Subject: Autonomous orchard tractor

We run orchards and build specialist farm machines for other growers. Drivers for night spraying are hard to find, so we want a four-wheel-drive tractor that tows a sprayer along the rows by itself. A person must still be able to drive it on the road and around the yard. We expect to sell 200 a year, priced in the middle of its class.

Branches hang into our alleys. Ready for work, it may be at most 2.25 m wide with its wheels straight, 2.65 m high over everything, 5.0 m long without the sprayer, and 4.7 t with ballast. It needs 300 mm of ground clearance. At the headland, no part of the tractor may sweep outside a 5 m radius.

The sprayer holds 3,000 litres, weighs 3.5 t full, has no brakes and puts up to 1,000 kg on the drawbar (ISO 6489-3 category 2, 30 mm pin). It takes 45 kW at 540 rpm from an ISO 500 type 1 shaft. Shifts last eight hours, with a stop about every hour to refill it. We need 3 to 25 km/h at full shaft speed, and must climb and park on 18 % slopes with a full sprayer. Mounted tools use an ISO 730 category 2 linkage, which must lift 2,000 kg at the link ends through its whole travel.

It must find its way where leaves block satellite signals, and notice people and obstacles. Anyone nearby, or a supervisor with a radio, must be able to stop it. If power or the radio fails, it must stop and stay put.

The driver needs roll-over protection to ISO 5700 and air filtered to EN 15695 category 4. Expect dust, mud, spray and knocks from branches.

We have machining, sheet metal, welding, painting and assembly, and the usual outside suppliers of castings, forgings, plastics, glass, hydraulics, drivelines and electronics.

---

**What the orchard asks for**

Tractor and full sprayer weigh 4.2 + 3.5 = 7.7 t. An 18 % slope pulls back with 13.4 kN, and rolling resistance at 6 % adds 4.5 kN. At 4.1 km/h that is 20 kW, or 24 kW before gear losses. The sprayer needs about 47 kW at the engine. An 81 kW engine covers the total of 71 kW and leaves 10 for fan, compressor, alternator and pumps, whose draw must still be added up.

**1. Diesel power**

A battery machine would be quieter. But spraying on the level takes about 53 kW, so eight hours need 424 kWh. At 6 kg/kWh that is 2.5 t of battery, which breaks the 4.7 t limit. I take a bought 4.5 litre diesel.

**2. The housings are the chassis**

A ladder frame would isolate the engine. Its rails would have to run beside a transmission 500 mm wide, but at 50° lock a front tyre comes in to about 240 mm from the middle. So bolster, engine and cast housings bolt together and carry the load. A round dowel and a diamond pin locate each transmission joint, with their holes held to 0.06 mm.

**3. Ground speed separate from shaft speed**

The take-off must stay at 540 rpm while the tractor crawls. A hydrostatic drive does this simply, but at 70 % efficiency it needs 29 kW on the hill instead of 24. I choose gears:

- Four speeds and four ranges give 5.4 to 28 km/h at 2,200 rpm. The bought reverser's low stage extends this down to 2.7.
- Four hydraulic shift cylinders let the computer change gear.
- The take-off runs from the engine side of the reverser, through the hollow input shaft. Gears of 18 and 73 teeth give 2,200 × 18/73 = 542 rpm in every gear.
- The shaft from the flywheel feeds wheels and take-off together. Its 23 mm necks carry the 352 Nm of rated power at 147 MPa shear. The engine's peak torque is higher; at the reverser's limit of 500 Nm they would see 209, so their fatigue life must be worked out.

Tyre grip limits gear load: 0.8 × 51 kN × 0.745 m = 30 kNm at the wheels, or 1.05 kNm on the pinion shaft. On the 35-tooth gear that is 15 kN; on the 30-tooth pair the reverser's 500 Nm, doubled by the lowest speed, makes 17. Module 4 teeth about 30 mm wide then see roughly 390 MPa at the root, so the gears are case-hardened 16MnCr5. A middle bearing wall shortens the shaft spans to 270 and 240 mm.

**4. Holding a hill without current**

Springs apply the parking brake on the front-drive shaft, which stays geared to the rear wheels even in neutral. It gives 500 Nm × 23.1 = 11.5 kNm; the slope needs 13.4 kN × 0.745 m = 10.0. The front clutch also engages by springs, so all four tyres share the hold.

Each rear wheel has a wet disc inboard of its planetary stage, where torque is 6.3 times lower. At 35 bar the piston presses with 58 kN. With friction of 0.1 on two faces at 97 mm radius, that makes 7 kNm at the wheel.

**5. Tight headlands**

With a 2,300 mm wheelbase and 50° inner lock, the limb guard's front corner sweeps about 4.4 m. The axle rocks 10° each way to keep its wheels on the ground.

One double-rod cylinder steers both wheels. At 125 bar it pushes 2,300 mm² × 12.5 MPa = 29 kN. With 950 kg on each front wheel, turning them at a standstill near full lock needs an estimated 26 kN if they are free to roll. That leaves little in hand and has to be tested. Cylinder and arms ride on the same axle and the kingpins are upright, so the track rods move in one plane and plain bushes suffice.

A gyroscope has no fixed reference about an upright kingpin and would drift. An absolute encoder on the left kingpin knows the angle at power-up, in steps of 360/2¹⁴ = 0.022°. A thin steel stay keeps its case from turning.

**6. Eyes below the leaves**

Roof sensors see furthest in the open, but here they would sit among branches. The lidar and stereo camera stand on the front weights, from 1.0 to 1.24 m high and below the guard's crossbar. They follow the rows when the satellite aerial loses its signal. A fisheye camera watches the rear.

The dash button, two buttons on the cab's back and the radio receiver each open a safety relay. It stops the engine, selects neutral, opens the take-off clutch, applies the parking brake and runs the brake actuator to full. The actuator's slotted eye leaves the pedal free for a driver's foot.

**7. A cab that slips under branches**

An upright cab would keep its 1.2 m width up to the roof. This one leans in by 24° above the waist, to about 750 mm at the eaves. Welded 50 × 50 × 6 S355 tube forms two hoops, tied by roof rails. A pressuriser draws through a bought category 4 filter.

**8. Drawbar, linkage and ballast**

- The drawbar is 50 mm S355 plate. Its pin lies 636 mm behind the last bolt, so 1,000 kg makes 6.2 kNm there and 139 MPa beside the bolt hole.
- That load takes 329 kg off the front axle. The 250 kg of front weights puts 348 back.
- Two 63 mm lift cylinders push 62 kN each at 200 bar. Leverage is poorest at the top of the lift, where the link ends still raise about 22 kN before friction.

**Making 200 a year**

- **Housings, axle castings, hubs and weights:** sand-cast iron, machined where they mate. Knuckles, axle arms and bolster are ductile iron. Casting draft and core openings shape them.
- **Shafts and gears:** turned and hobbed; no forging dies.
- **Cab, brackets and tank tray:** laser-cut and bent sheet, with flat blanks and simple bends.
- **Rims:** two spun halves, welded in the well.
- **Hood and fuel tank:** a vacuum-formed top, pressed sides and a rotationally moulded tank, all on modest tooling.
- **Bought:** engine, reverser, clutches, synchronisers, differentials, bearings, tyres, hydraulics, glass, sensors and computer.

**Wires and oil**

Cables run beside the engine and through firewall grommets to a ventilated box on the cab deck. With everything on, the main 12 V loads draw about 76 A, against a 120 A alternator. Tandem pumps give 25 l/min for steering and 70 for the linkage and remote services.

**Order of assembly**

1. Fit take-off, differential and pinion shaft into the centre housing, then the dipstick, which crosses the differential's way in. Add brakes and final drives.
2. Stack gears, forks and rails; close the gearbox; fit reverser, parking brake and front clutch.
3. Add fuel tank, engine, bolster and cooling pack.
4. Hang the finished front axle; add linkage and drawbar.
5. Lower on the cab floor, then the glazed shell.
6. Fit hood, weights, sensors, guard, doors and wheels.
7. Teach the steering sensor straight ahead and prove every stop.

For service, the hood opens 50° on a locking strut, the doors lift off, and kingpins and axle pivots have grease nipples.

**Check against the brief**

| Target | Verdict |
|---|---|
| Width 2.25 m | Met: about 2.01 m |
| Height 2.65 m | Met: 2.39 m over the whip aerials |
| Length 5.0 m | Met: 4.50 m with links level |
| Mass 4.7 t | Met by estimate: 4.2 t; to be weighed |
| Clearance 300 mm | Probably missed: 333 mm under the drawbar bolts with the links level or raised, but on unloaded tyres. Under load such tyres flatten by about 50 mm; unless the maker's loaded radius shows 33 or less, the drawbar must go up. The sprayer's own pin hangs to 293, a miss: the buyer must be asked for a shorter one |
| Headland 5 m | Met by calculation: about 4.4 m |
| 3 to 25 km/h | Met: 2.7 to 28 km/h |
| 45 kW at 540 rpm | Met by calculation on the level: 53 kW of 81. On the slope at 4.1 km/h it is 71, before fan and other auxiliaries |
| Parking on 18 % | Met by calculation: 11.5 kNm against 10.0 |
| 1,000 kg on drawbar | Met at rest: 139 MPa against a yield of 335; jolts and fatigue at the bolt hole to be worked out |
| Lift 2,000 kg | To be tested: 22 kN by calculation against 19.6, before friction |
| Sprayer and tool connections | Met for pins (drawbar eye 33 mm, link bores 28.7 and 25.7), spline (six, 34.9 mm) and link span (825 mm); the rest of the three standards to be checked |
| Guidance, detection, radio and failure stops | Detection missed in part: the sides have no sensors; the rest to be tested |
| Stop by anyone nearby | Missed in part: both outside buttons can be reached only from behind. Each side and the nose need one too, on the same relay and shielded from branches |
| ISO 5700 | To be tested; the pillars should yield at about 85 kN sideways |
| EN 15695 category 4 | Filter specified; cab to be tested |
| Dust, mud, spray and branches | To be tested |
| Driving on the road | Missed: tail lamps, brake lamps, rear indicators and mirrors must be added, and the brakes checked against road rules with the unbraked sprayer |
| Middle price | Not costed; needs suppliers' quotes before release |

**Weak spots that stay open**

- The fuel tank holds about 55 litres, roughly three hours of hard spraying. It must be topped up at sprayer refills, so I have to ask the buyer whether diesel can be kept there.
- The weights hide about 2 m of ground straight ahead from the lidar. Each of its four cage posts masks about 8°, and the sides have no sensors of their own. Someone standing there could be run over, so short-range sensors on both sides and low on the nose must cover these gaps, and the computer must keep the tractor still while anyone is in them. They add cost, and have to tell people from branches, even through mud and spray.
- The rear tyres run little more than 30 mm from the cab wall, where mud can pack. If trials show that it does, more deeply dished wheel discs must move them out; the width limit leaves 120 mm a side.
- Down an 18 % slope with a full sprayer, the wet discs alone need about 3.5 m to stop from 8 km/h, leaving out rolling resistance. If the current fails, only the parking brake acts, and it needs about 9 m. With or without a driver, the computer must therefore hold tractor and sprayer to 4 km/h down such slopes, which cuts that to 9 × (4/8)² = 2.3 m but slows the work there. The brake beats the slope's pull by only 11.5/0.745 − 13.4 = 2 kN, so this stop must be proved with a full sprayer.
- Lifting 2,000 kg takes about 880 kg off the front axle, and more with a deep tool. Such tools need extra ballast, to be worked out within the 500 kg that the mass limit leaves.

The model that follows doesn't yet have the short-range sensors, the extra stop buttons, the downhill speed limit or the road lamps and mirrors. All of them hold up its release.

design.py (build123d, millimetres) builds the pieces and their assembly, and ends with product, the parts list, where each made piece names the folder of its shop programs. Its other words: bodies: what moves as one, the first standing still; joins: how the copies of a body hold; joints: a tree, each at 0 in the pose drawn; stops: copies that meet at the end of a range; loops: pins that close a linkage; couples: gears, screws, belts and cables; followers: pushed along until they touch; rolls: how it runs on the floor; cables: drawn only; order: each copy with the way it comes from, and how far; show: about six seconds of the product at work; along: threaded on before the wire is fixed; yearly: how many are made in a year; spec: the ratings, loads, sizes and flows of such a product; drives: what moves each axis; tools: tool points with their payload; tolerances: datums, sizes and fits that matter, by piece. Part 1 of 7:

FILE: design.py
"""Driverless orchard tractor. It drives toward -y, +x is its left, and the origin lies on the ground under the rear axle."""

import math
from collections import defaultdict
from contextlib import contextmanager
from functools import cache

from build123d import *


WHEELBASE = 2300
TRACK, REAR_TRACK = 1620, 1644  # the rear tyres run 33 from the cab
REAR_Z = 745  # axle heights, which are the tyres' radii
FRONT_Z = 565
CRANK_Z = 905
LEAD_IN = 1  # chamfer on shaft ends, spigots and seats
EDGE_BREAK = 0.3  # cut sheet and plate are brushed on both faces before bending and painting; the break isn't drawn
DRAFT = 1.2  # degrees, on castings
CLEAR = {3: 3.4, 4: 4.5, 5: 5.5, 6: 6.6, 8: 9, 10: 11, 12: 13.5, 16: 17.5, 20: 22}  # ISO 273 clearance holes
PORT_PITCH = {18: 1.5, 33: 2}  # ISO 9974 oil ports
PITCH = {3: 0.5, 4: 0.7, 5: 0.8, 6: 1, 8: 1.25, 10: 1.5, 12: 1.75, 16: 2, 20: 2.5, 24: 3} | PORT_PITCH  # ISO 261 coarse threads
CUT = Mode.SUBTRACT
LOW = (Align.CENTER, Align.CENTER, Align.MIN)
UP, DOWN, LEFT, RIGHT, AFT, FORE = (0, 0, 1), (0, 0, -1), (1, 0, 0), (-1, 0, 0), (0, 1, 0), (0, -1, 0)


# ---------------------------------------------------------------- Features that many pieces share


def sin(angle):
    return math.sin(math.radians(angle))


def cos(angle):
    return math.cos(math.radians(angle))


def tan(angle):
    return math.tan(math.radians(angle))


def polar(radius, angle, about=(0, 0)):
    return about[0] + radius * cos(angle), about[1] + radius * sin(angle)


def heading(a, b):
    return math.degrees(math.atan2(b[1] - a[1], b[0] - a[0]))


def bolt_circle(d, count, start=0):
    return [polar(d / 2, start + 360 * k / count) for k in range(count)]


def grid(us, vs):
    return [(u, v) for u in us for v in vs]


def flipped(centres):
    return [(u, -v) for u, v in centres]


def meet(a, ra, b, rb, side):
    """Where a link of length ra from a meets one of length rb from b."""
    d = math.dist(a, b)
    return polar(ra, heading(a, b) + side * math.degrees(math.acos((ra * ra + d * d - rb * rb) / (2 * ra * d))), a)


def side_plane(x=0):
    """Sketches in (y, z); extrudes toward the left."""
    return Plane.YZ.offset(x)


def cross_plane(y=0):
    """Sketches in (x, z); extrudes forward."""
    return Plane.XZ.offset(-y)


def level(z=0):
    return Plane.XY.offset(z)


def rect(u0, u1, v0, v1, r=0):
    return [(u0, v0, r), (u1, v0, r), (u1, v1, r), (u0, v1, r)]


def both_halves(points):
    """An outline that is symmetric about u = 0, from its half at u > 0."""
    return [*points, *[(-p[0], *p[1:]) for p in reversed(points)]]


def anticlockwise(points):
    corners = [(*p, 0)[:3] for p in points]
    return corners if sum(a[0] * b[1] - a[1] * b[0] for a, b in zip(corners, corners[1:] + corners[:1])) > 0 else corners[::-1]


def bend_at(a, p, b):
    return (heading(p, b) - heading(a, p) + 180) % 360 - 180


def outline(points, plane=Plane.XY):
    """A sketch through corners (u, v), each rounded if it has a radius as a third number."""
    corners, rounds = anticlockwise(points), []
    for a, p, b in zip(corners[-1:] + corners, corners, corners[1:] + corners[:1]):
        turn = bend_at(a, p, b)
        back, bulge = p[2] * tan(abs(turn) / 2), p[2] / cos(turn / 2) - p[2]
        rounds.append((polar(-back, heading(a, p), p), polar(bulge, heading(a, p) + turn / 2 + math.copysign(90, turn), p), polar(back, heading(p, b), p)))
    edges = [Edge.make_three_point_arc(*arc) for arc in rounds if math.dist(arc[0], arc[2]) > 1e-6]
    edges += [Edge.make_line(a[2], b[0]) for a, b in zip(rounds, rounds[1:] + rounds[:1]) if math.dist(a[2], b[0]) > 1e-6]
    face = Face(Wire(edges))
    return plane * (face if face.normal_at().Z > 0 else -face)


def circles(centres, d, plane=Plane.XY):
    with BuildSketch(plane) as sketch:
        with Locations(*centres):
            Circle(d / 2)
    return sketch.sketch


def pad(points, plane, amount, mode=Mode.ADD, **options):
    extrude(outline(points, plane), amount, dir=plane.z_dir, mode=mode, **options)


def posts(centres, d, plane, amount, mode=Mode.ADD, **options):
    extrude(circles(centres, d, plane), amount, dir=plane.z_dir, mode=mode, **options)


def holes(centres, d, plane, amount):
    posts(centres, d, plane, amount, CUT)


def tapped(centres, size, plane, depth):
    """Blind threads from the plane, each with its tap drill three pitches deeper."""
    holes(centres, size, plane, depth)
    holes(centres, size - PITCH[size], plane, depth + math.copysign(3 * PITCH[size], depth))


def block(x0, x1, y0, y1, z0, z1, r=0, mode=Mode.ADD):
    pad(rect(x0, x1, y0, y1, r), level(z0), z1 - z0, mode)


def turned(profile, mode=Mode.ADD, about=Plane.XY):
    """Revolves corners (radius, height) about the normal of a plane."""
    revolve(outline(profile, Plane(about.origin, about.x_dir, -about.y_dir)), Axis(about.origin, about.z_dir), mode=mode)


def stepped(steps, inside=False, lead=LEAD_IN):
    """Corners (radius, height) along steps (diameter, from, to), with a lead-in at both ends."""
    points = [p for d, z0, z1 in steps for p in ((d / 2, z0), (d / 2, z1))]
    (r0, z0), (r1, z1), flare = points[0], points[-1], lead if inside else -lead
    return [(r0 + flare, z0), (r0, z0 + lead), *points[1:-1], (r1, z1 - lead), (r1 + flare, z1)]


def round_body(outside, bore=None, lead=LEAD_IN):
    """A turned body from its outside steps and the steps of its bore."""
    inner = stepped(bore, True, lead) if bore else [(0, outside[0][1]), (0, outside[-1][2])]
    turned(stepped(outside, lead=lead) + inner[::-1])


def half_tooth(module, teeth, radius, backlash, shift=0):
    """Half the angle that a 20 degree involute tooth takes up at a radius."""
    base = module * teeth / 2 * cos(20)
    pressure = math.acos(min(base / radius, 1))
    thick = module * (math.pi / 2 + 2 * shift * tan(20)) - backlash
    return math.degrees(thick / (module * teeth) + tan(20) - math.radians(20) - math.tan(pressure) + pressure)


def tooth_form(module, teeth, backlash, over):
    """Points (radius, half angle) along the root blend and along the flank of a hobbed tooth."""
    pitch = module * teeth / 2
    root, foot, tip = pitch - 1.25 * module, pitch - 0.75 * module, pitch + module + over
    flank = [(r, half_tooth(module, teeth, r, backlash)) for r in (foot, pitch - 0.3 * module, pitch + 0.3 * module, tip)]
    run = math.degrees(module / pitch)
    return [(root, flank[0][1] + (0.28 + 2 / teeth) * run), (root + 0.15 * module, flank[0][1] + 0.125 * run), flank[0]], flank


def tooth_edges(blend, flank, middle=0):
    """Both sides and the tip of one tooth."""
    edges, (tip, half) = [], flank[-1]
    for way in (-1, 1):
        edges += [Edge.make_three_point_arc(*[polar(r, middle + way * a) for r, a in blend]), Edge.make_spline([Vector(polar(r, middle + way * a)) for r, a in flank])]
    return [*edges, Edge.make_line(polar(tip, middle - half), polar(tip, middle + half))]


def toothed(module, teeth, backlash, z=0, over=0):
    """The sketch of a hobbed spur gear or involute spline, with a tooth on +x."""
    blend, flank = tooth_form(module, teeth, backlash, over)
    edges, (root, half) = [], blend[0]
    for k in range(teeth):
        middle = 360 * k / teeth
        edges += [*tooth_edges(blend, flank, middle), Edge.make_line(polar(root, middle + half), polar(root, middle + 360 / teeth - half))]
    return level(z) * Face(Wire(edges))


def tooth_gaps(module, teeth, backlash, z=0):
    """The sketch of what the hob takes out of a blank."""
    return Face(Wire.make_circle(module * (teeth + 2) / 2 + 0.5, level(z)), [toothed(module, teeth, backlash, z, 0.2).outer_wire()])


def hobbed(module, teeth, backlash, z0, z1, mode=CUT):
    return extrude(tooth_gaps(module, teeth, backlash, z0), z1 - z0, clean=False, mode=mode)


def inner_teeth(module, teeth, play):
    """Corners of the broach for a ring gear or splined hub, with a gap on +x."""
    radii = [module * (teeth / 2 + k) for k in (-0.75, 0.1, 1.2)]
    flank = [(r, half_tooth(module, teeth, r, -play)) for r in radii]
    return [polar(r, 360 * k / teeth + way * a) for k in range(teeth) for way in (-1, 1) for r, a in flank[::-way]]


def strip(points, thick, radius):
    """The section of a bent or spun sheet that lies left of a line of corners; a third number is that corner's inside radius."""
    ways = [heading(a, b) for a, b in zip(points, points[1:])]
    face, back = [], []
    for p, before, after in zip(points, ways[:1] + ways, ways + ways[-1:]):
        turn = (after - before + 180) % 360 - 180
        inside = (p[2] if len(p) > 2 else radius) if turn else 0
        face.append((*p[:2], inside + thick * (turn > 0)))
        back.append((*polar(thick / cos(turn / 2), before + turn / 2 + 90, p), inside + thick * (turn < 0)))
    return face + back[::-1]


def inset(points, by):
    """An anticlockwise outline moved inward, its corner radii with it."""
    out = []
    for a, p, b in zip(points[-1:] + points, points, points[1:] + points[:1]):
        turn = bend_at(a, p, b)
        out.append((*polar(by / cos(turn / 2), heading(a, p) + turn / 2 + 90, p), p[2] - by * math.copysign(1, turn)))
    return out


def drafted(points, plane, ahead, behind, mode=Mode.ADD):
    """A cast prism that narrows both ways from its parting, or a cast opening that widens."""
    corners = anticlockwise(points)
    for depth in filter(None, (ahead, -behind)):
        far = inset(corners, abs(depth) * tan(DRAFT) * (-1 if mode == CUT else 1))
        loft([outline(corners, plane), outline([(u, v, r * bool(p[2])) for (u, v, r), p in zip(far, corners)], plane.offset(depth))], ruled=True, mode=mode)


def pierce_all(outlines, plane, depth=12):
    """Cuts outlines square through the sheet that lies at the plane."""
    extrude([outline(points, plane.offset(-depth)) for points in outlines], 2 * depth, dir=plane.z_dir, mode=CUT)


def pierce(points, plane, depth=12):
    pierce_all([points], plane, depth)


def piped(points, d, radius, wall=0):
    """Sweeps a rod or tube along corners, with bends of one radius."""
    with BuildLine() as path:
        FilletPolyline(*points, radius=radius)
    with BuildSketch(Plane(points[0], z_dir=Vector(points[1]) - Vector(points[0]))) as section:
        Circle(d / 2)
        if wall:
            Circle(d / 2 - wall, mode=CUT)
    sweep(section.sketch, path.wire())


def mirrored(piece):
    with BuildPart() as other:
        add(piece.mirror(Plane.YZ))
    return other.part


def at(origin, z_dir=UP, x_dir=None):
    return Location(Plane(origin, x_dir or (AFT if abs(tuple(z_dir)[0]) > 0.5 else LEFT), z_dir))


def spin(angle):
    return Rot(0, 0, angle)


def lift(z):
    return Pos(0, 0, z)


FLIP = Rot(180, 0, 0)
SIDES = {"left": 1, "right": -1}

# ---------------------------------------------------------------- Parts list

IRON, DUCTILE, BRONZE = "cast iron", "ductile iron", "phosphor bronze"
MILD, S355, DC01 = "mild steel S235", "structural steel S355", "steel DC01"
SHAFT_STEEL, GEAR_STEEL = "alloy steel 42CrMo4", "case-hardening steel 16MnCr5"
GREEN, BLUE, YELLOW, BLACK, GREY = "#2f8a32 paint", "#18a8e6 paint", "#e8c412 paint", "#17181a paint", "#55595e paint"
PIECES = {}


def listed(names, entry):
    def enter(maker):
        for name in [names] if isinstance(names, str) else names:
            PIECES[name] = entry(name)
        return cache(maker)

    return enter


def made(names, material, finish, **more):
    return listed(names, lambda name: {"folder": name.lower().replace(" ", "_"), "material": material, "finish": finish, **more})


def bought(names, sold_as, finish, grams, material="steel", **more):
    return listed(names, lambda name: {"bought": sold_as, "finish": finish, "grams": grams, "material": material, **more})


def threads(size, centres, plane, depth, male=False, pitch=None):
    return [{"male": male, "d": size, "pitch": pitch or PITCH[size], "from": plane.from_local_coords((*c, 0)), "to": plane.from_local_coords((*c, depth))} for c in centres]


# ---------------------------------------------------------------- Standard parts

HEXAGON = {4: (7, 2.8, 3.2), 5: (8, 3.5, 4.7), 6: (10, 4, 5.2), 8: (13, 5.3, 6.8), 10: (16, 6.4, 8.4), 12: (18, 7.5, 10.8), 16: (24, 10, 14.8), 20: (30, 12.5, 18)}  # across flats, head, nut
TAPER_BEARINGS = {30206: (30, 62, 17.25, 16, 14), 30208: (40, 80, 19.75, 18, 16), 30209: (45, 85, 20.75, 19, 16), 30211: (55, 100, 22.75, 21, 18), 30216: (80, 140, 28.25, 26, 22)}  # ISO 355: bore, outside, width, cone, cup
CUP_TIGHT = 0.03  # the interference of an N7 seat, drawn on the cup


@cache
def make_bolt(size, length):
    flats, head, _ = HEXAGON[size]
    with BuildPart() as bolt:
        pad(bolt_circle(flats / cos(30), 6), level(), head)
        posts([(0, 0)], size, level(), -length)
    return bolt.part


@cache
def make_cap_screw(size, length):
    with BuildPart() as screw:
        Cylinder({3: 5.5, 10: 16}[size] / 2, size, align=LOW)
        pad(bolt_circle(0.92 * size, 6), level(size), -size / 2, CUT)
        posts([(0, 0)], size, level(), -length)
    return screw.part


@cache
def make_nut(size):
    flats, _, high = HEXAGON[size]
    with BuildPart() as nut:
        pad(bolt_circle(flats / cos(30), 6), level(), high)
        holes([(0, 0)], size, level(), high)
    return nut.part


WASHERS, WASHER = {16: (17, 30), 20: (21, 37)}, 3


@cache
def make_washer(size):
    with BuildPart() as washer:
        Cylinder(WASHERS[size][1] / 2, WASHER, align=LOW)
        Hole(WASHERS[size][0] / 2)
    return washer.part


@cache
def make_shoulder_screw(d, length, size):
    with BuildPart() as screw:
        round_body([(size, -length - 1.4 * size, -length), (d - 0.06, -length, 0), (1.5 * d, 0, 0.6 * d)], lead=0.5)
        pad(bolt_circle(0.6 * d, 6), level(0.6 * d), -0.4 * d, CUT)
    return screw.part


@cache
def make_cup(number):
    """The outer ring of a taper roller bearing, its back on z = 0."""
    bore, d, _, _, wide = TAPER_BEARINGS[number]
    race = (bore + 2 * d) / 6
    with BuildPart() as cup:
        turned([*stepped([(d + CUP_TIGHT, 0, wide)]), (race + wide * tan(14), wide), (race, 0)])
    return cup.part


@cache
def make_cone(number):
    """The inner ring with the envelope of its rollers"""
    bore, d, high, wide, cup = TAPER_BEARINGS[number]
    race, rib = (bore + 2 * d) / 6 - 0.05, (bore + d) / 4 - 1
    with BuildPart() as cone:
        turned([*stepped([(bore, high - wide, high)], True), (rib, high), (race + cup * tan(14), cup), (race + 3 * tan(14), 3), (rib, high - wide)])
    return cone.part


@cache
def make_ring(bore, d, wide):
    """A lip seal, wrapped bush, needle cup or rubber mount. A drawn cup is 0.06 over size until it is pressed in."""
    with BuildPart() as ring:
        Cylinder(d / 2, wide, align=LOW)
        Hole(bore / 2)
    return ring.part


DOWEL, DOWEL_DEEP, DOWEL_TIGHT, DOWEL_EASY, DOWEL_FREE = 10, 18, -0.01, 0.03, 0.5  # the last three: a hole's size over its dowel's
DOWELS = {"Short dowel": (DOWEL, 30), "Long dowel": (12, 60), "Housing dowel": (12, 30), "Cylinder dowel": (20, 36)}
CASE_DOWEL, CASE_DOWEL_DEEP = DOWELS["Housing dowel"][0], 16


@listed(list(DOWELS), lambda name: {"bought": "hardened dowel pin {} m6 x {}, steel, ISO 8734".format(*DOWELS[name]), "finish": "ground steel", "material": "hardened steel, 60 HRC"})
def make_dowel(name):
    d, long = DOWELS[name]
    with BuildPart() as dowel:
        round_body([(d + 0.01, 0, long)])
    return dowel.part


DIAMOND_LAND = 2  # with 0.04 of play it lets two holes' distance stray by 0.12


@bought("Diamond pin", "hardened diamond locating pin 12 x 30, shank m6, head g6, steel", "ground steel", 21, "hardened steel, 60 HRC")
def make_diamond_pin():
    """Its standing half is relieved toward the round dowel, along x."""
    d, long = DOWELS["Housing dowel"]
    with BuildPart() as pin:
        round_body([(d + 0.01, 0, long / 2), (d - 0.01, long / 2, long)])
        for s in SIDES.values():
            pad([(s * x, y) for x, y in ((DIAMOND_LAND / 2, -d / 2), (0.4 * d, 0), (DIAMOND_LAND / 2, d / 2), (d, d / 2), (d, -d / 2))], level(long / 2), long, CUT)
    return pin.part


def dowel_holes(centres, z, way, fit):
    """A round dowel and a diamond pin locate each of the transmission's housings on the next."""
    holes(centres, CASE_DOWEL + fit, level(z), way * CASE_DOWEL_DEEP)


PLUG, BIG_PORT = PORT_PITCH
ELBOW_TAIL = (55, 0, 30)


@bought("Oil plug", "screw plug DIN908 M18x1.5, steel, hexagon socket 8, with captive seal", "zinc steel", 32, threads=threads(PLUG, [(0, 0)], level(), -12, True))
def make_oil_plug():
    with BuildPart() as plug:
        round_body([(PLUG, -12, 0), (23, 0, 4)], lead=0.5)
        pad(bolt_circle(8 / cos(30), 6), level(4), -7.5, CUT)
    return plug.part


@bought("Port elbow", "adjustable elbow M33 x 2 with captive seal, for hose of 25 bore", "zinc steel", 520, threads=threads(BIG_PORT, [(0, 0)], level(), -18, True))
def make_port_elbow():
    reach, *tail = ELBOW_TAIL
    with BuildPart() as elbow:
        round_body([(BIG_PORT, -18, 0), (46, 0, 52)])
        posts([tuple(tail)], 26, side_plane(), reach)
        holes([(0, 0)], 25, level(-18), 62)
        holes([tuple(tail)], 20, side_plane(), reach)
    return elbow.part


GREASE_NIPPLE_D = 6  # thread, major diameter
GREASE_NIPPLE_DEEP = 5.5  # length of the thread
GREASE_NIPPLE_AF = 7  # hexagon, across flats
GREASE_NIPPLE_BODY = 3  # height of the hexagon
GREASE_NIPPLE_ANGLE = 0  # the head's lean from the thread's axis
GREASE_NIPPLE_Z = 3  # height at which the head's axis leaves the thread's
GREASE_NIPPLE_OUT = 0  # along the head's axis to its foot
GREASE_NIPPLE_HEAD = 6.5  # diameter of the head's bead, which the coupler grips
NIPPLE, NIPPLE_TAPPED = GREASE_NIPPLE_D, 10


@bought("Grease nipple", "grease nipple M6, DIN 71412 A, straight", "zinc steel", 3.1, "zinc steel", threads=threads(NIPPLE, [(0, 0)], level(-GREASE_NIPPLE_DEEP), GREASE_NIPPLE_DEEP, True))
def make_grease_nipple():
    lean = math.radians(GREASE_NIPPLE_ANGLE)
    along = (math.sin(lean), 0, math.cos(lean))
    with BuildPart() as nipple:
        Cylinder(GREASE_NIPPLE_D / 2, GREASE_NIPPLE_DEEP, align=(Align.CENTER, Align.CENTER, Align.MAX))
        chamfer(nipple.edges().group_by(Axis.Z)[0], 0.6)
        with BuildSketch():
            RegularPolygon(GREASE_NIPPLE_AF / 2, 6, major_radius=False, rotation=30)  # a flat faces +x
        extrude(amount=GREASE_NIPPLE_BODY)
        with BuildSketch(Plane(origin=(0, 0, GREASE_NIPPLE_Z), x_dir=(along[2], 0, -along[0]), z_dir=(0, -1, 0))):  # half the head
            f = GREASE_NIPPLE_OUT
            Polygon((0, 0), (3, 0), (3, f), (2.45, f + 1.4), (2.45, f + 2.8), (GREASE_NIPPLE_HEAD / 2, f + 3.8), (GREASE_NIPPLE_HEAD / 2, f + 4.9), (1.6, f + 7.5), (0, f + 7.5), align=None)
        revolve(axis=Axis((0, 0, GREASE_NIPPLE_Z), along))
        with Locations(Plane(origin=(0, 0, GREASE_NIPPLE_Z), x_dir=(along[2], 0, -along[0]), z_dir=along).offset(GREASE_NIPPLE_OUT + 7.5)):
            Cylinder(1, 1, mode=Mode.SUBTRACT)
            with Locations((0, 0, -0.9)):
                Sphere(0.9)  # the ball that closes it
        with Locations((0, 0, -GREASE_NIPPLE_DEEP)):
            Cylinder(1.25, GREASE_NIPPLE_DEEP + GREASE_NIPPLE_Z, align=(Align.CENTER, Align.CENTER, Align.MIN), mode=Mode.SUBTRACT)
    return nipple.part


def grease_way(face, depth):
    holes([(0, 0)], NIPPLE, face, -NIPPLE_TAPPED)
    holes([(0, 0)], NIPPLE - PITCH[NIPPLE], face, -depth)


# ---------------------------------------------------------------- Wheels: z is the axle, outward, from the wheel's middle

RIM_SHEET, RIM_BEND, RIM_LIP = 4, 8, 18
REAR_SEAT, FRONT_SEAT, SEAT_TAPER = 919.2 / 2, 665.2 / 2, 5  # ISO 4251-3: bead seats of W12 x 36 and W10 x 26 rims
REAR_RIM_HALF, FRONT_RIM_HALF = 152.5, 127  # from the middle to the flange
RIM_FLANGE, RIM_WELL = 27, 38
LUG_THICK, LUG_PITCH, LUG_IN = 20, 64, 28
REAR_LUG_Z, FRONT_LUG_Z = 33, 46  # the faces on which the discs lie
DISC_SHEET = 8
REAR_MOUNT_Z, FRONT_MOUNT_Z = -87, 7
REAR_WHEEL_BOLTS = bolt_circle(203.2, 8, 22.5)  # ISO 5711, 8 on 203.2
FRONT_WHEEL_BOLTS = bolt_circle(275, 8, 22.5)  # ISO 5711, 8 on 275
REAR_WHEEL_BOLT, FRONT_WHEEL_BOLT = 20, 16  # eight M20 at 110 kN hold 13 kNm by friction, and the tyre grips 11
REAR_PILOT, FRONT_PILOT = 150, 214
VALVE_HOLE, VALVE_Z = 15.75, 24  # for a TR415 valve
LUG_DEPTH = 40
# A tread bar's sections: how far out and back (in half widths), drop of its top, depth and width.
LUG_ROWS = [(-0.1, 0, 0.4, 52, 42), (0.28, 0.44, 2, 54, 40), (0.64, 0.73, 12, 58, 36), (0.96, 0.88, 33, 80, 32)]


def tyre(radius, half, seat, rim_half, pairs):
    """An R-1 tyre: a hollow carcass with two rows of curved bars that run out over the shoulders."""
    under, belly = radius - LUG_DEPTH, (radius + seat) / 2 - 10
    toe, heel = [(rim_half - back, seat - back * tan(SEAT_TAPER)) for back in (30, 9)]
    skin = [toe, heel, (rim_half, seat + 9), (rim_half, seat + RIM_FLANGE + 3), (half + 8, belly - 15, 70), (half - 12, under - 16, 46)]
    room = [(toe[0], toe[1] - 1), (half - 22, belly - 10), (half - 50, under - 45)]
    bars = []
    for side in (1, -1):
        sections = []
        for out, back, drop, deep, wide in LUG_ROWS:
            top, foot = radius - drop, radius - drop - deep
            corners = [(top, -wide / 2), (top, wide / 2), (foot, wide / 2 + 9), (foot, -wide / 2 - 9)]
            turn = math.degrees(-back * half / radius) + 90 / pairs * side
            sections.append(Wire.make_polygon([Vector(*c, side * out * half).rotate(Axis.Z, turn) for c in corners]))
        bars += [spin(360 * k / pairs) * Solid.make_loft(sections) for k in range(pairs)]
    with BuildPart() as whole:
        turned([(r, z, *c) for z, r, *c in [*skin, (0, under + 4, 600), *[(-p[0], *p[1:]) for p in skin[::-1]]]])
        add(bars)
        turned([(r, z) for z, r in both_halves(room)], CUT)
    return whole.part


@bought("Rear tyre", "tractor tyre 340/85 R36, R-1 tread", "#232221 rubber", 92000, "rubber NR")
def make_rear_tyre():
    return tyre(REAR_Z, 176, REAR_SEAT, REAR_RIM_HALF, 23)


@bought("Front tyre", "tractor tyre 320/75 R26, R-1 tread", "#232221 rubber", 52000, "rubber NR")
def make_front_tyre():
    return tyre(FRONT_Z, 156, FRONT_SEAT, FRONT_RIM_HALF, 21)


def rim_line(seat, half):
    """The open face of half a drop-centre rim, from its lip at the wheel's middle."""
    r, z = seat - RIM_SHEET * (1 / cos(SEAT_TAPER) - tan(SEAT_TAPER)), half
    well, toe = well_radius(seat), r - 0.28 * z * tan(SEAT_TAPER)
    return [(well - RIM_LIP, 0), (well, 0), (well, 0.4 * z), (toe - 16, 0.48 * z), (toe - 14, 0.64 * z), (toe, 0.72 * z), (r, z), (r + RIM_FLANGE - 4, z), (r + RIM_FLANGE, z + 16)]


def rim_half(seat, half):
    with BuildPart() as rim:
        turned(strip(rim_line(seat, half)[::-1], RIM_SHEET, RIM_BEND))
        holes([(0, 0)], VALVE_HOLE, valve_seat(seat).offset(1), -RIM_SHEET - 2)
    return rim.part


def valve_seat(seat):
    """In the well, between two lugs, facing the axle. Each half has one, so that a wheel can be turned round for another track."""
    return Plane((*polar(well_radius(seat), 45), VALVE_Z), UP, (*polar(-1, 45), 0))


@bought("Tyre valve", "snap-in tyre valve TR415", "black rubber", 14, "rubber EPDM")
def make_tyre_valve():
    with BuildPart() as valve:
        round_body([(23.5, -RIM_SHEET - 4, -RIM_SHEET), (VALVE_HOLE, -RIM_SHEET, 0.2), (18, 0.2, 4), (9, 4, 32)], lead=0.5)
    return valve.part


@made("Rear rim half", DC01, YELLOW)
def make_rear_rim_half():
    return rim_half(REAR_SEAT, REAR_RIM_HALF)


@made("Front rim half", DC01, YELLOW)
def make_front_rim_half():
    return rim_half(FRONT_SEAT, FRONT_RIM_HALF)


def well_radius(seat):
    return seat - RIM_SHEET - RIM_WELL


def lug_bolts(seat, lugs=4):
    r = well_radius(seat) - LUG_IN
    return [polar(r, 90 * k + way * math.degrees(LUG_PITCH / 2 / r)) for k in range(lugs) for way in (-1, 1)]


def rim_lug(seat):
    well = well_radius(seat)
    with BuildPart() as lug:
        pad([(well - 54, -52, 12), (well, -78), (well, 78), (well - 54, 52, 12)], level(), -LUG_THICK)
        Cylinder(well - 0.08, 2 * LUG_THICK, mode=Mode.INTERSECT)
        holes(lug_bolts(seat, 1), 16, level(), -LUG_THICK)
    return lug.part


@made("Rear rim lug", MILD, YELLOW)
def make_rear_rim_lug():
    return rim_lug(REAR_SEAT)


@made("Front rim lug", MILD, YELLOW)
def make_front_rim_lug():
    return rim_lug(FRONT_SEAT)


REAR_DISH = [(0, REAR_MOUNT_Z), (140, REAR_MOUNT_Z), (315, REAR_LUG_Z), (440, REAR_LUG_Z)]
FRONT_DISH = [(0, FRONT_MOUNT_Z), (172, FRONT_MOUNT_Z), (218, FRONT_LUG_Z), (315, FRONT_LUG_Z)]
DISH_BEND = 30


def wheel_disc(seat, dish, pilot, bolts, size):
    reach = well_radius(seat) - 7
    lobes = [p for k in range(4) for p in ((*polar(reach, 90 * k - 3400 / reach), 12), (*polar(reach, 90 * k + 3400 / reach), 12), (*polar(0.88 * reach, 90 * k + 22), 60), (*polar(0.9 * reach, 90 * k + 45), 0.9 * reach), (*polar(0.88 * reach, 90 * k + 68), 60))]
    with BuildPart() as disc:
        turned(strip(dish, DISC_SHEET, DISH_BEND))
        pad(lobes, level(), 200, Mode.INTERSECT, both=True)
        Hole(pilot / 2 + 0.5)
        holes(bolts, CLEAR[size], level(-100), 200)
        holes(lug_bolts(seat), CLEAR[16], level(-100), 200)
    return disc.part


@made("Rear wheel disc", S355, YELLOW)
def make_rear_wheel_disc():
    return wheel_disc(REAR_SEAT, REAR_DISH, REAR_PILOT, REAR_WHEEL_BOLTS, REAR_WHEEL_BOLT)


@made("Front wheel disc", S355, YELLOW)
def make_front_wheel_disc():
    return wheel_disc(FRONT_SEAT, FRONT_DISH, FRONT_PILOT, FRONT_WHEEL_BOLTS, FRONT_WHEEL_BOLT)


# ---------------------------------------------------------------- Gears and splines

SPLINE_MODULES = {30: 1.5, 40: 1.25, 45: 1.25, 50: 1, 58: 1, 60: 3, 80: 2}  # involute splines, by their diameter; the 60 is the rear sun gear
SPLINE_PLAY = 0.25
BACKLASH = 0.08  # of the module, on each gear
RUNNING, PIN_OVER, PIN_UNDER = 0.08, 0.02, 0.06  # on the diameter: a running fit, an m6 pin, and the hole that it is pressed into
GEAR_MODULE, GEAR_WIDE, LOOSE_WIDE, SLEEVE_D = 4, 30, 29.6, 58
STUB_D, SHAFT_D, QUILL_D, STACK_D, ROCKSHAFT_D, AXLE_SPLINE = 30, 40, 45, 50, 60, 80  # splined diameters
BROACH_STOCK, HUB_WALL = 0.4, 3
NEEDLE_CUPS = {"Rear": (35, 42, 40), "Front": (35, 42, 32)}
SPEEDS = [(29, 31), (26, 34), (23, 37), (20, 40)]  # input shaft to countershaft, from the rear
RANGES = [(20, 40), (25, 35), (30, 30), (35, 25)]  # countershaft to pinion shaft, from the rear
# Sixteen speeds from 5.4 to 28 km/h at 2200 rpm. The reverser's low stage works in the first range only, and adds 2.7, 3.3, 4.1 and 5.
SPEED_IN, RANGE_IN = 3, 0  # the pairs that are engaged: 5.4 km/h
DROP, PTO_PAIR = (40, 50), (18, 73)
REAR_BEVEL, FRONT_BEVEL = (7.5, 9, 41, 42), (6, 11, 33, 30)  # module, pinion, crown wheel, face
REAR_PLANETARY, FRONT_PLANETARY = (3, 18, 39, 96), (2, 18, 33, 84)  # module, sun, planet, ring
CONE_SEAT, CONE_SEAT_LONG, CONE_TIGHT = 64, 6, 0.05  # the loose gear's hub, on which a synchroniser's cone is pressed, and which alone centres it
CONE_PEGS, PEG_D, PEG_PLAY = bolt_circle(74, 6), 8, 0.3  # the cone's pegs carry its torque
GEAR_FINISH = "blackened steel"


def spline_size(d):
    """Module and number of teeth."""
    return SPLINE_MODULES[d], round(d / SPLINE_MODULES[d]) - 2


def spline_bore(d):
    return d - 3.5 * SPLINE_MODULES[d]


def spline(d, z0, z1, mode=CUT):
    return hobbed(*spline_size(d), BACKLASH * SPLINE_MODULES[d], z0, z1, mode)


def spline_broach(d):
    return inner_teeth(*spline_size(d), SPLINE_PLAY)


def splined_hub(d, z0, z1):
    pad(spline_broach(d), level(z0), z1 - z0, CUT)


def gear_blank(module, teeth, wide, bore):
    round_body([(module * (teeth + 2), 0, wide)], [(bore, 0, wide)])


def merged(body, features):
    """Makes one solid of a body and features that lie face to face with it."""
    add(body.fuse(*features, glue=True), clean=False, mode=Mode.REPLACE)


def gear_teeth(blank, module, teeth, wide):
    """Hobs a blank: one tooth, with the blank's chamfers, is patterned round what lies inside the roots."""
    blend, flank = tooth_form(module, teeth, BACKLASH * module, 0.2)
    (root, half), angles = blend[0], [360 * k / teeth for k in range(teeth)]
    feet = [polar(root, middle + way * half) for middle in angles for way in (-1, 1)]
    tooth = blank & extrude(Face(Wire([*tooth_edges(blend, flank), Edge.make_line(*feet[:2])])), wide, dir=UP, mode=Mode.PRIVATE)
    core = blank - extrude(Face(Wire.make_circle(flank[-1][0] + 1), [Wire.make_polygon(feet)]), wide, dir=UP, clean=False, mode=Mode.PRIVATE)
    merged(core, [spin(middle) * tooth.solid() for middle in angles])


@cache
def gear_hub(d):
    """The metal round a broached bore, which is the same in every gear on that spline."""
    with BuildPart() as hub:
        turned([(d / 2 + HUB_WALL, GEAR_WIDE), (d / 2 + HUB_WALL, 0), *stepped([(spline_bore(d) - BROACH_STOCK, 0, GEAR_WIDE)], True)])
        splined_hub(d, 0, GEAR_WIDE)
    return hub.part


FIXED_GEARS = {f"Fixed gear {z}T": (z, STACK_D) for z, _ in (*SPEEDS, *RANGES, DROP)} | {f"Fixed gear {z}T": (z, SHAFT_D) for z in (DROP[1], *PTO_PAIR)}  # teeth, spline
LOOSE_GEARS = {f"Loose gear {z}T": z for _, z in SPEEDS + RANGES}


@made(list(FIXED_GEARS), GEAR_STEEL, GEAR_FINISH)
def make_fixed_gear(name):
    teeth, d = FIXED_GEARS[name]
    with BuildPart() as gear:
        round_body([(GEAR_MODULE * (teeth + 2), 0, GEAR_WIDE)])
        holes([(0, 0)], d + 2 * HUB_WALL, level(), GEAR_WIDE)
        gear_teeth(gear.part, GEAR_MODULE, teeth, GEAR_WIDE)
        merged(gear.part, [gear_hub(d)])
    return gear.part


@made(list(LOOSE_GEARS), GEAR_STEEL, GEAR_FINISH)
def make_loose_gear(name):
    teeth = LOOSE_GEARS[name]
    tip, long = GEAR_MODULE * (teeth + 2), LOOSE_WIDE + CONE_SEAT_LONG
    with BuildPart() as gear:
        round_body([(tip, 0, LOOSE_WIDE), (CONE_SEAT, LOOSE_WIDE, long)], [(SLEEVE_D, 0, long)])
        chamfer(gear.edges().filter_by(GeomType.CIRCLE).group_by(SortBy.RADIUS)[-1].sort_by(Axis.Z)[-1], LEAD_IN)
        holes(CONE_PEGS, PEG_D, level(), GEAR_WIDE)
        gear_teeth(gear.part, GEAR_MODULE, teeth, LOOSE_WIDE)
    return gear.part


@made("Gear sleeve", BRONZE, "bronze")
def make_gear_sleeve():
    with BuildPart() as sleeve:
        round_body([(SLEEVE_D - RUNNING, 0, GEAR_WIDE)], [(STACK_D + 0.1, 0, GEAR_WIDE)], 0.5)
    return sleeve.part


SYNCHRO_WIDE, FORK_THICK, FORK_REACH, RAIL_D = 40, 10, 115, 16
DOG_TEETH, DOG_WIDE, SLIDER_WIDE, SHIFT = (2, 41), 7, 24, 7.5  # module and teeth of the dogs; SHIFT: the stroke from neutral
THRUST_WASHER, FORK_JAW, FORK_BORE, FORK_BACK = 4, 47.3, RAIL_D + 0.25, FORK_REACH + 16
MIDDLE_BEARING, JOURNAL_WIDE = (60, 72, 25), 36  # NK 60/25 needle bearings, in the wall between ranges and speeds
FOUR_GEARS = 4 * GEAR_WIDE + 2 * SYNCHRO_WIDE + 3 * THRUST_WASHER
FORK_SCREW = (5, 32)  # through the back of the fork and its rail
SPACERS = {"Short spacer": (48.3, 4, 20), "PTO spacer": (48.3, 4, 17), "End spacer": (60.3, 5, GEAR_WIDE), "Gear spacer": (60.3, 5, SYNCHRO_WIDE), "Long spacer": (60.3, 5, FOUR_GEARS)}  # pipe, wall, length


@made(list(SPACERS), S355, "steel")
def make_spacer(name):
    d, wall, long = SPACERS[name]
    with BuildPart() as spacer:
        Cylinder(d / 2, long, align=LOW)
        Hole(d / 2 - wall)
    return spacer.part


@made("Thrust washer", "steel C45", "steel")
def make_thrust_washer():
    with BuildPart() as washer:
        Cylinder(34, THRUST_WASHER, align=LOW)
        Hole(STACK_D / 2 + 0.2)
    return washer.part


@made("Journal sleeve", GEAR_STEEL, "ground steel")
def make_journal_sleeve():
    with BuildPart() as sleeve:
        round_body([(MIDDLE_BEARING[0], 0, JOURNAL_WIDE)], [(spline_bore(STACK_D) - BROACH_STOCK, 0, JOURNAL_WIDE)])
        splined_hub(STACK_D, 0, JOURNAL_WIDE)
    return sleeve.part


SYNCHRO_SOLD = "double synchroniser 104 x 40, 1500 Nm: hub, sliding sleeve with detents, two dog rings with friction cones"


def dog_teeth(z0, z1):
    extrude(toothed(*DOG_TEETH, BACKLASH * DOG_TEETH[0], z0), z1 - z0, dir=UP)


@bought("Synchroniser", SYNCHRO_SOLD, "steel", 650)
def make_synchroniser():
    """The hub, about its middle; its blocker rings aren't drawn"""
    with BuildPart() as hub:
        Cylinder(SLEEVE_D / 2 - 0.5, SYNCHRO_WIDE)
        dog_teeth(DOG_WIDE - SYNCHRO_WIDE / 2, SYNCHRO_WIDE / 2 - DOG_WIDE)
        for s in (1, -1):
            turned([(28.5, s * 6.5), (34.6, s * 6.5), (35.4, s * 14), (28.5, s * 14)], CUT)
        splined_hub(STACK_D, -SYNCHRO_WIDE / 2, SYNCHRO_WIDE / 2)
    return hub.part


@bought("Synchroniser sleeve", SYNCHRO_SOLD, "steel", 450)
def make_synchroniser_sleeve():
    half, groove = SLIDER_WIDE / 2, FORK_THICK / 2 + 0.2
    with BuildPart() as sleeve:
        round_body([(104, -half, -groove), (2 * FORK_JAW - 0.6, -groove, groove), (104, groove, half)])
        pad(inner_teeth(*DOG_TEETH, 0.4), level(), half, CUT, both=True)
    return sleeve.part


@bought("Synchroniser cone", "dog ring with friction cone and six drive pegs, for a synchroniser 104 x 40", "steel", 200)
def make_synchroniser_cone():
    bore, deep = (CONE_SEAT - CONE_TIGHT) / 2, CONE_SEAT_LONG + 0.5
    with BuildPart() as cone:
        dog_teeth(0, DOG_WIDE)
        turned([(0, DOG_WIDE), (35, DOG_WIDE), (34.3, DOG_WIDE + 6), (0, DOG_WIDE + 6)])
        Hole(SLEEVE_D / 2 + 0.5)
        turned([(0, 0), (bore + 0.3, 0), (bore, 0.3), (bore, deep), (0, deep)], CUT)
        posts(CONE_PEGS, PEG_D - PEG_PLAY, level(), -12)
        chamfer(cone.edges().group_by(Axis.Z)[0], LEAD_IN)
    return cone.part


def fork_plate():
    with BuildPart() as fork:
        pad([(-12, -61, 3), (48, -61, 20), (80, -15, 20), (FORK_BACK, -16, 9), (FORK_BACK, 52, 20), (-12, 61, 3)], level(), FORK_THICK)
        Hole(FORK_JAW)
        block(-13, 0, -FORK_JAW, FORK_JAW, 0, FORK_THICK, mode=CUT)
        holes([(FORK_REACH, 0), polar(FORK_REACH, RAIL_SPREAD)], FORK_BORE, level(), FORK_THICK)  # the second slides on the other rail
    return fork.part


@made("Shift fork", S355, "steel")
def make_shift_fork():
    with BuildPart() as fork:
        add(fork_plate())
        holes([(0, FORK_THICK / 2)], CLEAR[FORK_SCREW[0]], side_plane(FORK_BACK), FORK_REACH - FORK_BACK)
        tapped([(0, FORK_THICK / 2)], FORK_SCREW[0], side_plane(FORK_BACK), -FORK_SCREW[1])
    return fork.part


def bevel_gear(module, teeth, mate, face, shift, back, bore=0):
    cone = math.degrees(math.atan2(teeth, mate))
    far = module * math.hypot(teeth, mate) / 2
    near, virtual = 1 - face / far, teeth / cos(cone)
    on_back = lambda h, side=0: Vector(far * sin(cone) + h * cos(cone), side, far * cos(cone) - h * sin(cone))
    flank = []
    for h in (-1.4 + shift, -0.4 + shift, 0.3 + shift, 0.9 + shift):
        r = module * (virtual / 2 + h)
        angle = half_tooth(module, virtual, r, 0.1 * module, shift)
        flank.append((r * cos(angle) - module * virtual / 2, r * sin(angle)))
    corners = [on_back(h, way * side) for way in (1, -1) for h, side in flank[::way]]
    tooth = Solid.make_loft([Wire.make_polygon([p * k for p in corners]) for k in (near + 0.002, 0.998)], True)
    root, under = on_back(module * (shift - 1.25)), on_back(module * (shift - 2))
    with BuildPart(mode=Mode.PRIVATE) as blank:
        turned([(bore / 2, near * under.Z), (near * under.X, near * under.Z), (near * root.X, near * root.Z), (root.X, root.Z), (under.X, under.Z), (under.X, back), (bore / 2, back)])
    return [blank.part, *[spin(360 * k / teeth) * tooth for k in range(teeth)]]


def differential(bevel, module, shaft, seat):
    """A windowed case with its crown wheel, cross pin and two spider gears; seat is where the bearings begin."""
    half, room = 7 * module, 10.5 * module
    wall = room + 2.4 * module
    crown, *teeth = bevel_gear(bevel[0], bevel[2], bevel[1], bevel[3], -0.35, 60, 2 * wall - 4)
    with BuildPart() as spider:
        add(bevel_gear(module, 10, 16, 3 * module, 0.1, room))
    with BuildPart() as case:
        round_body([(55.02, -seat - 22, -seat), (74, -seat, -half - 16), (2 * wall, -half - 16, half + 16), (74, half + 16, seat), (55.02, seat, seat + 22)])
        add(crown)
        holes([(0, 0)], 2 * room, level(-half), 2 * half)
        holes([(0, 0)], shaft + 12, level(-half - 28), 2 * half + 56)
        holes([(0, 0)], 1.6 * half, cross_plane(wall), 2 * wall)
        Cylinder(4.6 * module, 9.2 * module)  # keeps the side gears apart
        Hole(shaft / 2 + 1)
        posts([(0, 0)], 3 * module, side_plane(), room + 2, both=True)
        add([at((0, 0, 0), way, UP) * spin(18) * spider.part for way in (LEFT, RIGHT)] + teeth)
    return case.part


def side_gear(module, shaft):
    with BuildPart() as gear:
        add(bevel_gear(module, 16, 10, 3 * module, -0.1, 7 * module - 0.1))
        posts([(0, 0)], shaft + 12 - RUNNING, level(7 * module - 1), 28)
        splined_hub(shaft, 0, 100)
    return gear.part


REAR_DIFF_SEAT, FRONT_DIFF_SEAT = 125, 82
REAR_DIFF_SOLD, FRONT_DIFF_SOLD = "limited-slip bevel planetary differential with 41-tooth crown wheel", "limited-slip bevel planetary differential with 33-tooth crown wheel"


@bought("Rear differential", REAR_DIFF_SOLD, "steel", 24000)
def make_rear_differential():
    return differential(REAR_BEVEL, 6, 40, REAR_DIFF_SEAT)


@bought("Rear side gear", REAR_DIFF_SOLD, GEAR_FINISH, 900)
def make_rear_side_gear():
    return side_gear(6, 40)


# ---------------------------------------------------------------- Transmission: x and y are the tractor's x and z, z runs forward from the rear axle

DRIVELINE = at((0, 0, 0), FORE)
CENTRES = GEAR_MODULE * sum(SPEEDS[0]) / 2
INPUT_AT, PINION_AT, DROP_AT, PTO_AT = (0, CRANK_Z), (0, REAR_Z), (0, FRONT_Z), (0, CRANK_Z - GEAR_MODULE * sum(PTO_PAIR) / 2)
COUNTER_AT = meet(PINION_AT, CENTRES, INPUT_AT, CENTRES, -1)
RAIL_SPREAD = 17
FORK_ANGLES = {"speed": (95, 95 - RAIL_SPREAD), "range": (133, 133 - RAIL_SPREAD)}
RAILS_AT = [polar(FORK_REACH, a, centre) for key, centre in (("range", PINION_AT), ("speed", COUNTER_AT)) for a in FORK_ANGLES[key]]
CASE_HALF, CASE_LOW, CASE_TOP, CASE_ROUND = 250, 396, 1046, 100
CASE_REAR, CASE_FRONT, CASE_WALL = -200, 200, 38
CASE_EDGE = rect(-CASE_HALF, CASE_HALF, CASE_LOW, CASE_TOP, CASE_ROUND)
STACK_START = CASE_FRONT + 2  # the backs of the rear bearings' cones
RANGE_START = STACK_START + GEAR_WIDE  # ahead of the drop gears
SPEED_START = RANGE_START + FOUR_GEARS + JOURNAL_WIDE
GEAR_SLOTS = [start + THRUST_WASHER + k * GEAR_WIDE + (k + 1) // 2 * SYNCHRO_WIDE + k // 2 * THRUST_WASHER for start in (RANGE_START, SPEED_START) for k in range(4)]
# The middle wall leaves spans of 270 and 240. The greatest tooth force, 17 kN, bends a shaft by 0.13, at 120 MPa in its spline's root.
MIDDLE_FRONT, MIDDLE_WALL = SPEED_START - 2, 30
STACK_END = SPEED_START + FOUR_GEARS
BOX_FRONT = STACK_END + 2
PLATE_THICK = 36
PLATE_FRONT = BOX_FRONT + PLATE_THICK
BELL_FRONT = 1330
RAIL_START, RAIL_END = CASE_FRONT - 24, PLATE_FRONT - 9  # in neutral
FORKS_Z = [z + GEAR_WIDE + SYNCHRO_WIDE / 2 for z in GEAR_SLOTS[::2]]
BOX_BOLTS = grid((-234, 234), (540, 720, 900)) + grid((-110, 110), (412, 1030))
PLATE_BOLTS = grid((-196, 196), (540, 720, 900)) + grid((-135, 135), (448, 994))
BELL_BOLTS = [polar(143, a, INPUT_AT) for a in (180, 205, 242, 340)] + [(-75, 998), (75, 998)]
ENGINE_BOLTS = [polar(428.6 / 2, 15 + 30 * k, INPUT_AT) for k in range(12)]  # SAE 3 flywheel housing
SHIFT_LEAD, PILOT_LEAD = (0, 1040), (45, 1036)  # ways for the cables and hoses in the clutch housing
COLLAR_BOLTS, COLLAR_THREAD = [polar(66, a, INPUT_AT) for a in (150, 185, 275, 320)], (10, 17)
PTO_CLUTCH_BOLTS, PTO_LEAD = [polar(72, a, INPUT_AT) for a in (62, 168)], (-60, 975)  # PTO_LEAD: the way for its pipe and cable
BOX_DOWELS, PLATE_PINS, COVER_DOWELS = [(-234, 630), (234, 810)], [(-196, 630), (196, 810)], [(-180, 690), (180, 830)]
BELL_DOWELS = [polar(143, a, INPUT_AT) for a in (160, 315)]
PARK_BOLTS = [polar(84, 45 + 90 * k, DROP_AT) for k in range(4)]
BEARER_BOLTS = grid((-140, 140), (520, 600, 680))
COVER_REAR, COVER_HALF, COVER_FLOOR = -305, 200, -254
COVER_BOLTS = grid((-180, 180), (620, 760, 900)) + grid([0], (540, 980))
HITCH_BOLTS = grid([250], (580, 690, 830, 940))  # in the tractor's y and z
SHIELD_BOLTS = grid((-120, 120), (680, 880))
SIDE_OPENING, SIDE_CORE, FINAL_D = 320, 312, 380
PINION_PASSAGE, SEAL_BORE, BIG_SEAL_BORE, RAIL_BORE = 92, 47, 62, RAIL_D + 0.25
CASE_THREAD, COVER_THREAD, END_THREAD = 28, 28, (20, 34)
SUNK_BOLTS, SPOT_FACE = [p for p in PLATE_BOLTS if p[1] > 950], (32, 10)
FINAL_BOLTS = bolt_circle(350, 12, 15)
DRAWBAR_BOLTS = grid([0], (-120, 0, 120))
DECK_BOLTS = grid((-120, 120), (-110, -20, 70))
OIL_WAY, FRONT_OIL_WAY, REAR_OIL_WAY = 17.5, (0, 455), (0, 580)  # make one sump of gearbox, centre housing and rear cover
SUCTION_AT, SUCTION_BORE = (-105, 524), 40  # in the tractor's y and z; 95 l/min flow at 1.3 m/s
SUCTION_BOLTS = grid((-17.85, 17.85), (-34.95, 34.95))  # SAE J518 flange, 1 1/2 inch
SUCTION_FACE = Plane((CASE_HALF, SUCTION_AT[1], -SUCTION_AT[0]), UP, LEFT)
OIL_FILLER_AT, RETURN_AT, DRAIN_AT, LEAD_THROUGH_AT = (125, 145), (-110, 140), (110, 0), (-60, -135)  # in its x and y


def seat(number, centre, z, way, back, through=0):
    """A stepped bearing seat from the face at z, the cup's back at that depth."""
    d = TAPER_BEARINGS[number][1]
    about = Plane((*centre, z), LEFT, (0, 0, way))
    turned([(0, 0), (d / 2 + LEAD_IN, 0), (d / 2, LEAD_IN), (d / 2, back), (0, back)], CUT, about)
    if through:
        holes([(0, 0)], through, about, 60)


SMALL_SEAT, MEDIUM_SEAT, QUILL_SEAT = (TAPER_BEARINGS[number][2] - 2 for number in (30206, 30208, 30209))  # depths of the cups' backs
NUT_ROOM = (62, 27)  # in the bearing plate, for the pinion shaft's nut: diameter and depth

@cache
def centre_housing_body():
    with BuildPart() as body:
        pad(CASE_EDGE, level(CASE_REAR), CASE_FRONT - CASE_REAR)
    return body.part


@cache
def centre_housing_room():
    with BuildPart() as room:
        pad(rect(22 - CASE_HALF, CASE_HALF - 22, CASE_LOW + 30, CASE_TOP - 24, CASE_ROUND - 25), level(CASE_REAR + 24), CASE_FRONT - CASE_WALL - CASE_REAR - 24)
        fillet(room.edges().filter_by(Plane.XY), 12)
        posts([(REAR_Z, 0)], SIDE_CORE, side_plane(), CASE_HALF, both=True)
    return room.part


@made("Centre housing", IRON, GREEN)
def make_centre_housing():
    with BuildPart() as case:
        add(centre_housing_body())
        add(centre_housing_room(), mode=CUT)
        for s in SIDES.values():
            side = Plane((s * CASE_HALF, REAR_Z, 0), AFT, (-s, 0, 0))
            turned([(0, 0), (SIDE_OPENING / 2 + LEAD_IN, 0), (SIDE_OPENING / 2, LEAD_IN), (SIDE_OPENING / 2, 30), (0, 30)], CUT, side)
            tapped(FINAL_BOLTS, 12, side, CASE_THREAD)
        seat(30211, PINION_AT, CASE_FRONT, -1, TAPER_BEARINGS[30211][2] - 2, PINION_PASSAGE)
        holes([INPUT_AT], BIG_SEAL_BORE, level(CASE_FRONT), -CASE_WALL)  # centres the take-off's clutch
        tapped(PTO_CLUTCH_BOLTS, COLLAR_THREAD[0], level(CASE_FRONT), -COLLAR_THREAD[1])
        dowel_holes(BOX_DOWELS, CASE_FRONT, -1, DOWEL_TIGHT)
        dowel_holes(COVER_DOWELS, CASE_REAR, 1, DOWEL_TIGHT)
        seat(30208, COUNTER_AT, CASE_FRONT, -1, MEDIUM_SEAT)
        seat(30206, DROP_AT, CASE_FRONT, -1, SMALL_SEAT)
        seat(30206, INPUT_AT, CASE_REAR, 1, SMALL_SEAT, SEAL_BORE)
        seat(30206, PTO_AT, CASE_REAR, 1, SMALL_SEAT)
        holes(RAILS_AT, RAIL_BORE, level(CASE_FRONT), -CASE_WALL)
        tapped(BOX_BOLTS, 16, level(CASE_FRONT), -CASE_THREAD)
        tapped(COVER_BOLTS, 16, level(CASE_REAR), CASE_THREAD)
        holes(DRAWBAR_BOLTS, 20, cross_plane(CASE_LOW), -31)
        for centres, size in ((DECK_BOLTS, 16), ([OIL_FILLER_AT, LEAD_THROUGH_AT], PLUG), ([RETURN_AT], BIG_PORT)):
            holes(flipped(centres), size, cross_plane(CASE_TOP), 25)
        holes([DRAIN_AT], PLUG, cross_plane(CASE_LOW), -31)
        holes([(0, 0)], SUCTION_BORE, SUCTION_FACE, -25)
        holes(SUCTION_BOLTS, 12, SUCTION_FACE, -25)
        holes([FRONT_OIL_WAY, PTO_LEAD], OIL_WAY, level(CASE_FRONT), -CASE_WALL)
        holes([REAR_OIL_WAY], OIL_WAY, level(CASE_REAR), CASE_WALL)
    return case.part


SUCTION_TAIL = (95, 0, 80)


@bought("Suction elbow", "flanged elbow SAE J518 1 1/2 inch with captive seal, for hose of 45 bore", "zinc steel", 900)
def make_suction_elbow():
    with BuildPart() as elbow:
        block(-32, 32, -47, 47, 0, 16, 12)
        Hole(SUCTION_BORE / 2)
        piped([(0, 0, 16), (0, 0, SUCTION_TAIL[2]), SUCTION_TAIL], SUCTION_BORE + 5, 35, 2.5)
        holes(SUCTION_BOLTS, CLEAR[12], level(), 16)
    return elbow.part


OIL_LEVEL = 790  # the countershaft's speed gears all dip
DIPSTICK = CASE_TOP - OIL_LEVEL + 20


@bought("Breather", "filler plug M18 x 1.5 with breather filter, captive seal and spring-steel dipstick", "zinc steel", 80, threads=threads(PLUG, [(0, 0)], level(), -12, True))
def make_breather():
    with BuildPart() as plug:
        round_body([(PLUG, -12, 0), (20, 0, 26)], lead=0.5)
        pad(bolt_circle(24 / cos(30), 6), level(), 9)
        holes([(0, 0)], 8, level(-12), 32)
        holes([(0, 16)], 4, side_plane(-10), 20)
        block(-5, 5, -0.4, 0.4, -DIPSTICK, 0)
        holes([(0, OIL_LEVEL - CASE_TOP)], 2, cross_plane(1), 2)  # the full mark
    return plug.part


@bought("Lead-through", "oil-tight gland M18 x 1.5 for a 5 pipe and a 4 cable", "zinc steel", 40, threads=threads(PLUG, [(0, 0)], level(), -12, True))
def make_lead_through():
    with BuildPart() as gland:
        posts([(0, 0)], PLUG, level(), -12)
        pad(bolt_circle(24 / cos(30), 6), level(), 8)
        Hole(6)
    return gland.part


BOX_FLANGE = 22
BOX_MOUTH = rect(-182, 182, 458, 984, 55)
MIDDLE_WINDOW = rect(-100, 100, 462, 620, 40)  # passes the drop shaft and the oil


@cache
def gearbox_housing_body():
    with BuildPart() as body:
        drafted(CASE_EDGE, level(CASE_FRONT), BOX_FLANGE, 0)
        drafted(rect(-218, 218, 428, 1014, 80), level(CASE_FRONT), MIDDLE_FRONT - CASE_FRONT, 0)
    return body.part


@cache
def gearbox_housing_room():
    with BuildPart() as room:
        drafted(rect(-204, 204, 442, 1000, 66), level(CASE_FRONT), MIDDLE_FRONT - MIDDLE_WALL - CASE_FRONT, 0)
        fillet(room.edges().group_by(Axis.Z)[-1], 20)
        pad(MIDDLE_WINDOW, level(MIDDLE_FRONT), -2 * MIDDLE_WALL)
    return room.part


@made("Gearbox housing", IRON, GREEN)
def make_gearbox_housing():
    front = level(MIDDLE_FRONT)
    with BuildPart() as box:
        add(gearbox_housing_body())
        add(gearbox_housing_room(), mode=CUT)
        holes(BOX_BOLTS, CLEAR[16], level(CASE_FRONT), BOX_FLANGE)
        dowel_holes(BOX_DOWELS, CASE_FRONT, 1, DOWEL_EASY)
        seat(30209, INPUT_AT, MIDDLE_FRONT, -1, QUILL_SEAT, BIG_SEAL_BORE)
        for centre in (COUNTER_AT, PINION_AT):
            turned([(0, 0), *stepped([(MIDDLE_BEARING[1], 0, 2 * MIDDLE_WALL)], True), (0, 2 * MIDDLE_WALL)], CUT, Plane((*centre, MIDDLE_FRONT), LEFT, DOWN))
        holes(RAILS_AT, CLEAR[RAIL_D], front, -MIDDLE_WALL)
        tapped(PLATE_BOLTS, 12, front, -BOX_FLANGE)
        dowel_holes(PLATE_PINS, MIDDLE_FRONT, -1, DOWEL_TIGHT)
    return box.part


@cache
def speed_housing_body():
    with BuildPart() as body:
        drafted(rect(-218, 218, 426, 1016, 75), level(BOX_FRONT), 0, BOX_FRONT - MIDDLE_FRONT)
    return body.part


FEEDING_CORNERS = both_halves([(144, 430), (212, 530), (212, 912), (144, 1012)])  # the wall is thick in its corners, through which the lower flange is fed as it freezes


@cache
def speed_housing_room():
    wide = rect(-205, 205, 439, 1003, 60)
    with BuildPart() as room:
        loft([outline(edge, level(z)) for edge, z in ((BOX_MOUTH, MIDDLE_FRONT), (BOX_MOUTH, MIDDLE_FRONT + 18), (wide, MIDDLE_FRONT + 30), (wide, BOX_FRONT - 30), (BOX_MOUTH, BOX_FRONT - 18), (BOX_MOUTH, BOX_FRONT))], ruled=True)
        pad(FEEDING_CORNERS, level(MIDDLE_FRONT), BOX_FRONT - MIDDLE_FRONT, Mode.INTERSECT)
    return room.part


TIE_HOLE = 16.5  # the long bolts pass freely; dowels locate the housing


@made("Speed housing", IRON, GREEN)
def make_speed_housing():
    with BuildPart() as box:
        add(speed_housing_body())
        add(speed_housing_room(), mode=CUT)
        holes(PLATE_BOLTS, TIE_HOLE, level(MIDDLE_FRONT), BOX_FRONT - MIDDLE_FRONT)
        dowel_holes(PLATE_PINS, MIDDLE_FRONT, 1, DOWEL_EASY)
        dowel_holes(PLATE_PINS, BOX_FRONT, -1, DOWEL_TIGHT)
    return box.part


@cache
def bearing_plate_casting():
    with BuildPart() as body:
        drafted([(-212, 432, 72), (212, 432, 72), (212, 1000, 60), (110, 1085, 150), (-110, 1085, 150), (-212, 1000, 60)], level(BOX_FRONT), PLATE_THICK, 0)
    return body.part


@made("Bearing plate", IRON, GREEN)
def make_bearing_plate():
    with BuildPart() as plate:
        add(bearing_plate_casting())
        seat(30209, INPUT_AT, BOX_FRONT, 1, QUILL_SEAT, BIG_SEAL_BORE)
        for centre, through in ((COUNTER_AT, 0), (PINION_AT, 0), (DROP_AT, BIG_SEAL_BORE)):
            seat(30208, centre, BOX_FRONT, 1, MEDIUM_SEAT, through)
        holes([PINION_AT], NUT_ROOM[0], level(BOX_FRONT), NUT_ROOM[1])
        dowel_holes(PLATE_PINS, BOX_FRONT, 1, DOWEL_EASY)
        dowel_holes(BELL_DOWELS, PLATE_FRONT, -1, DOWEL_TIGHT)
        for centres, d in ((PLATE_BOLTS, CLEAR[12]), (BELL_BOLTS + BEARER_BOLTS, 16), (RAILS_AT, 24), (PARK_BOLTS, 12), ([SHIFT_LEAD, PILOT_LEAD], CLEAR[16])):
            holes(centres, d, level(BOX_FRONT), PLATE_THICK)
        tapped(COLLAR_BOLTS, COLLAR_THREAD[0], level(PLATE_FRONT), -COLLAR_THREAD[1])
        holes(SUNK_BOLTS, SPOT_FACE[0], level(PLATE_FRONT), -SPOT_FACE[1])
    return plate.part


BELL_D, BELL_WALL, BELL_FOOT, BELL_FLANGE = 346, 11, 24, 20
BELL_RIM, BELL_PILOT = 229, (409.5, 4)  # the spigot for the 409.58 bore of an SAE J617 No. 3 flywheel housing
BELL_AXIS = Plane((*INPUT_AT, 0))
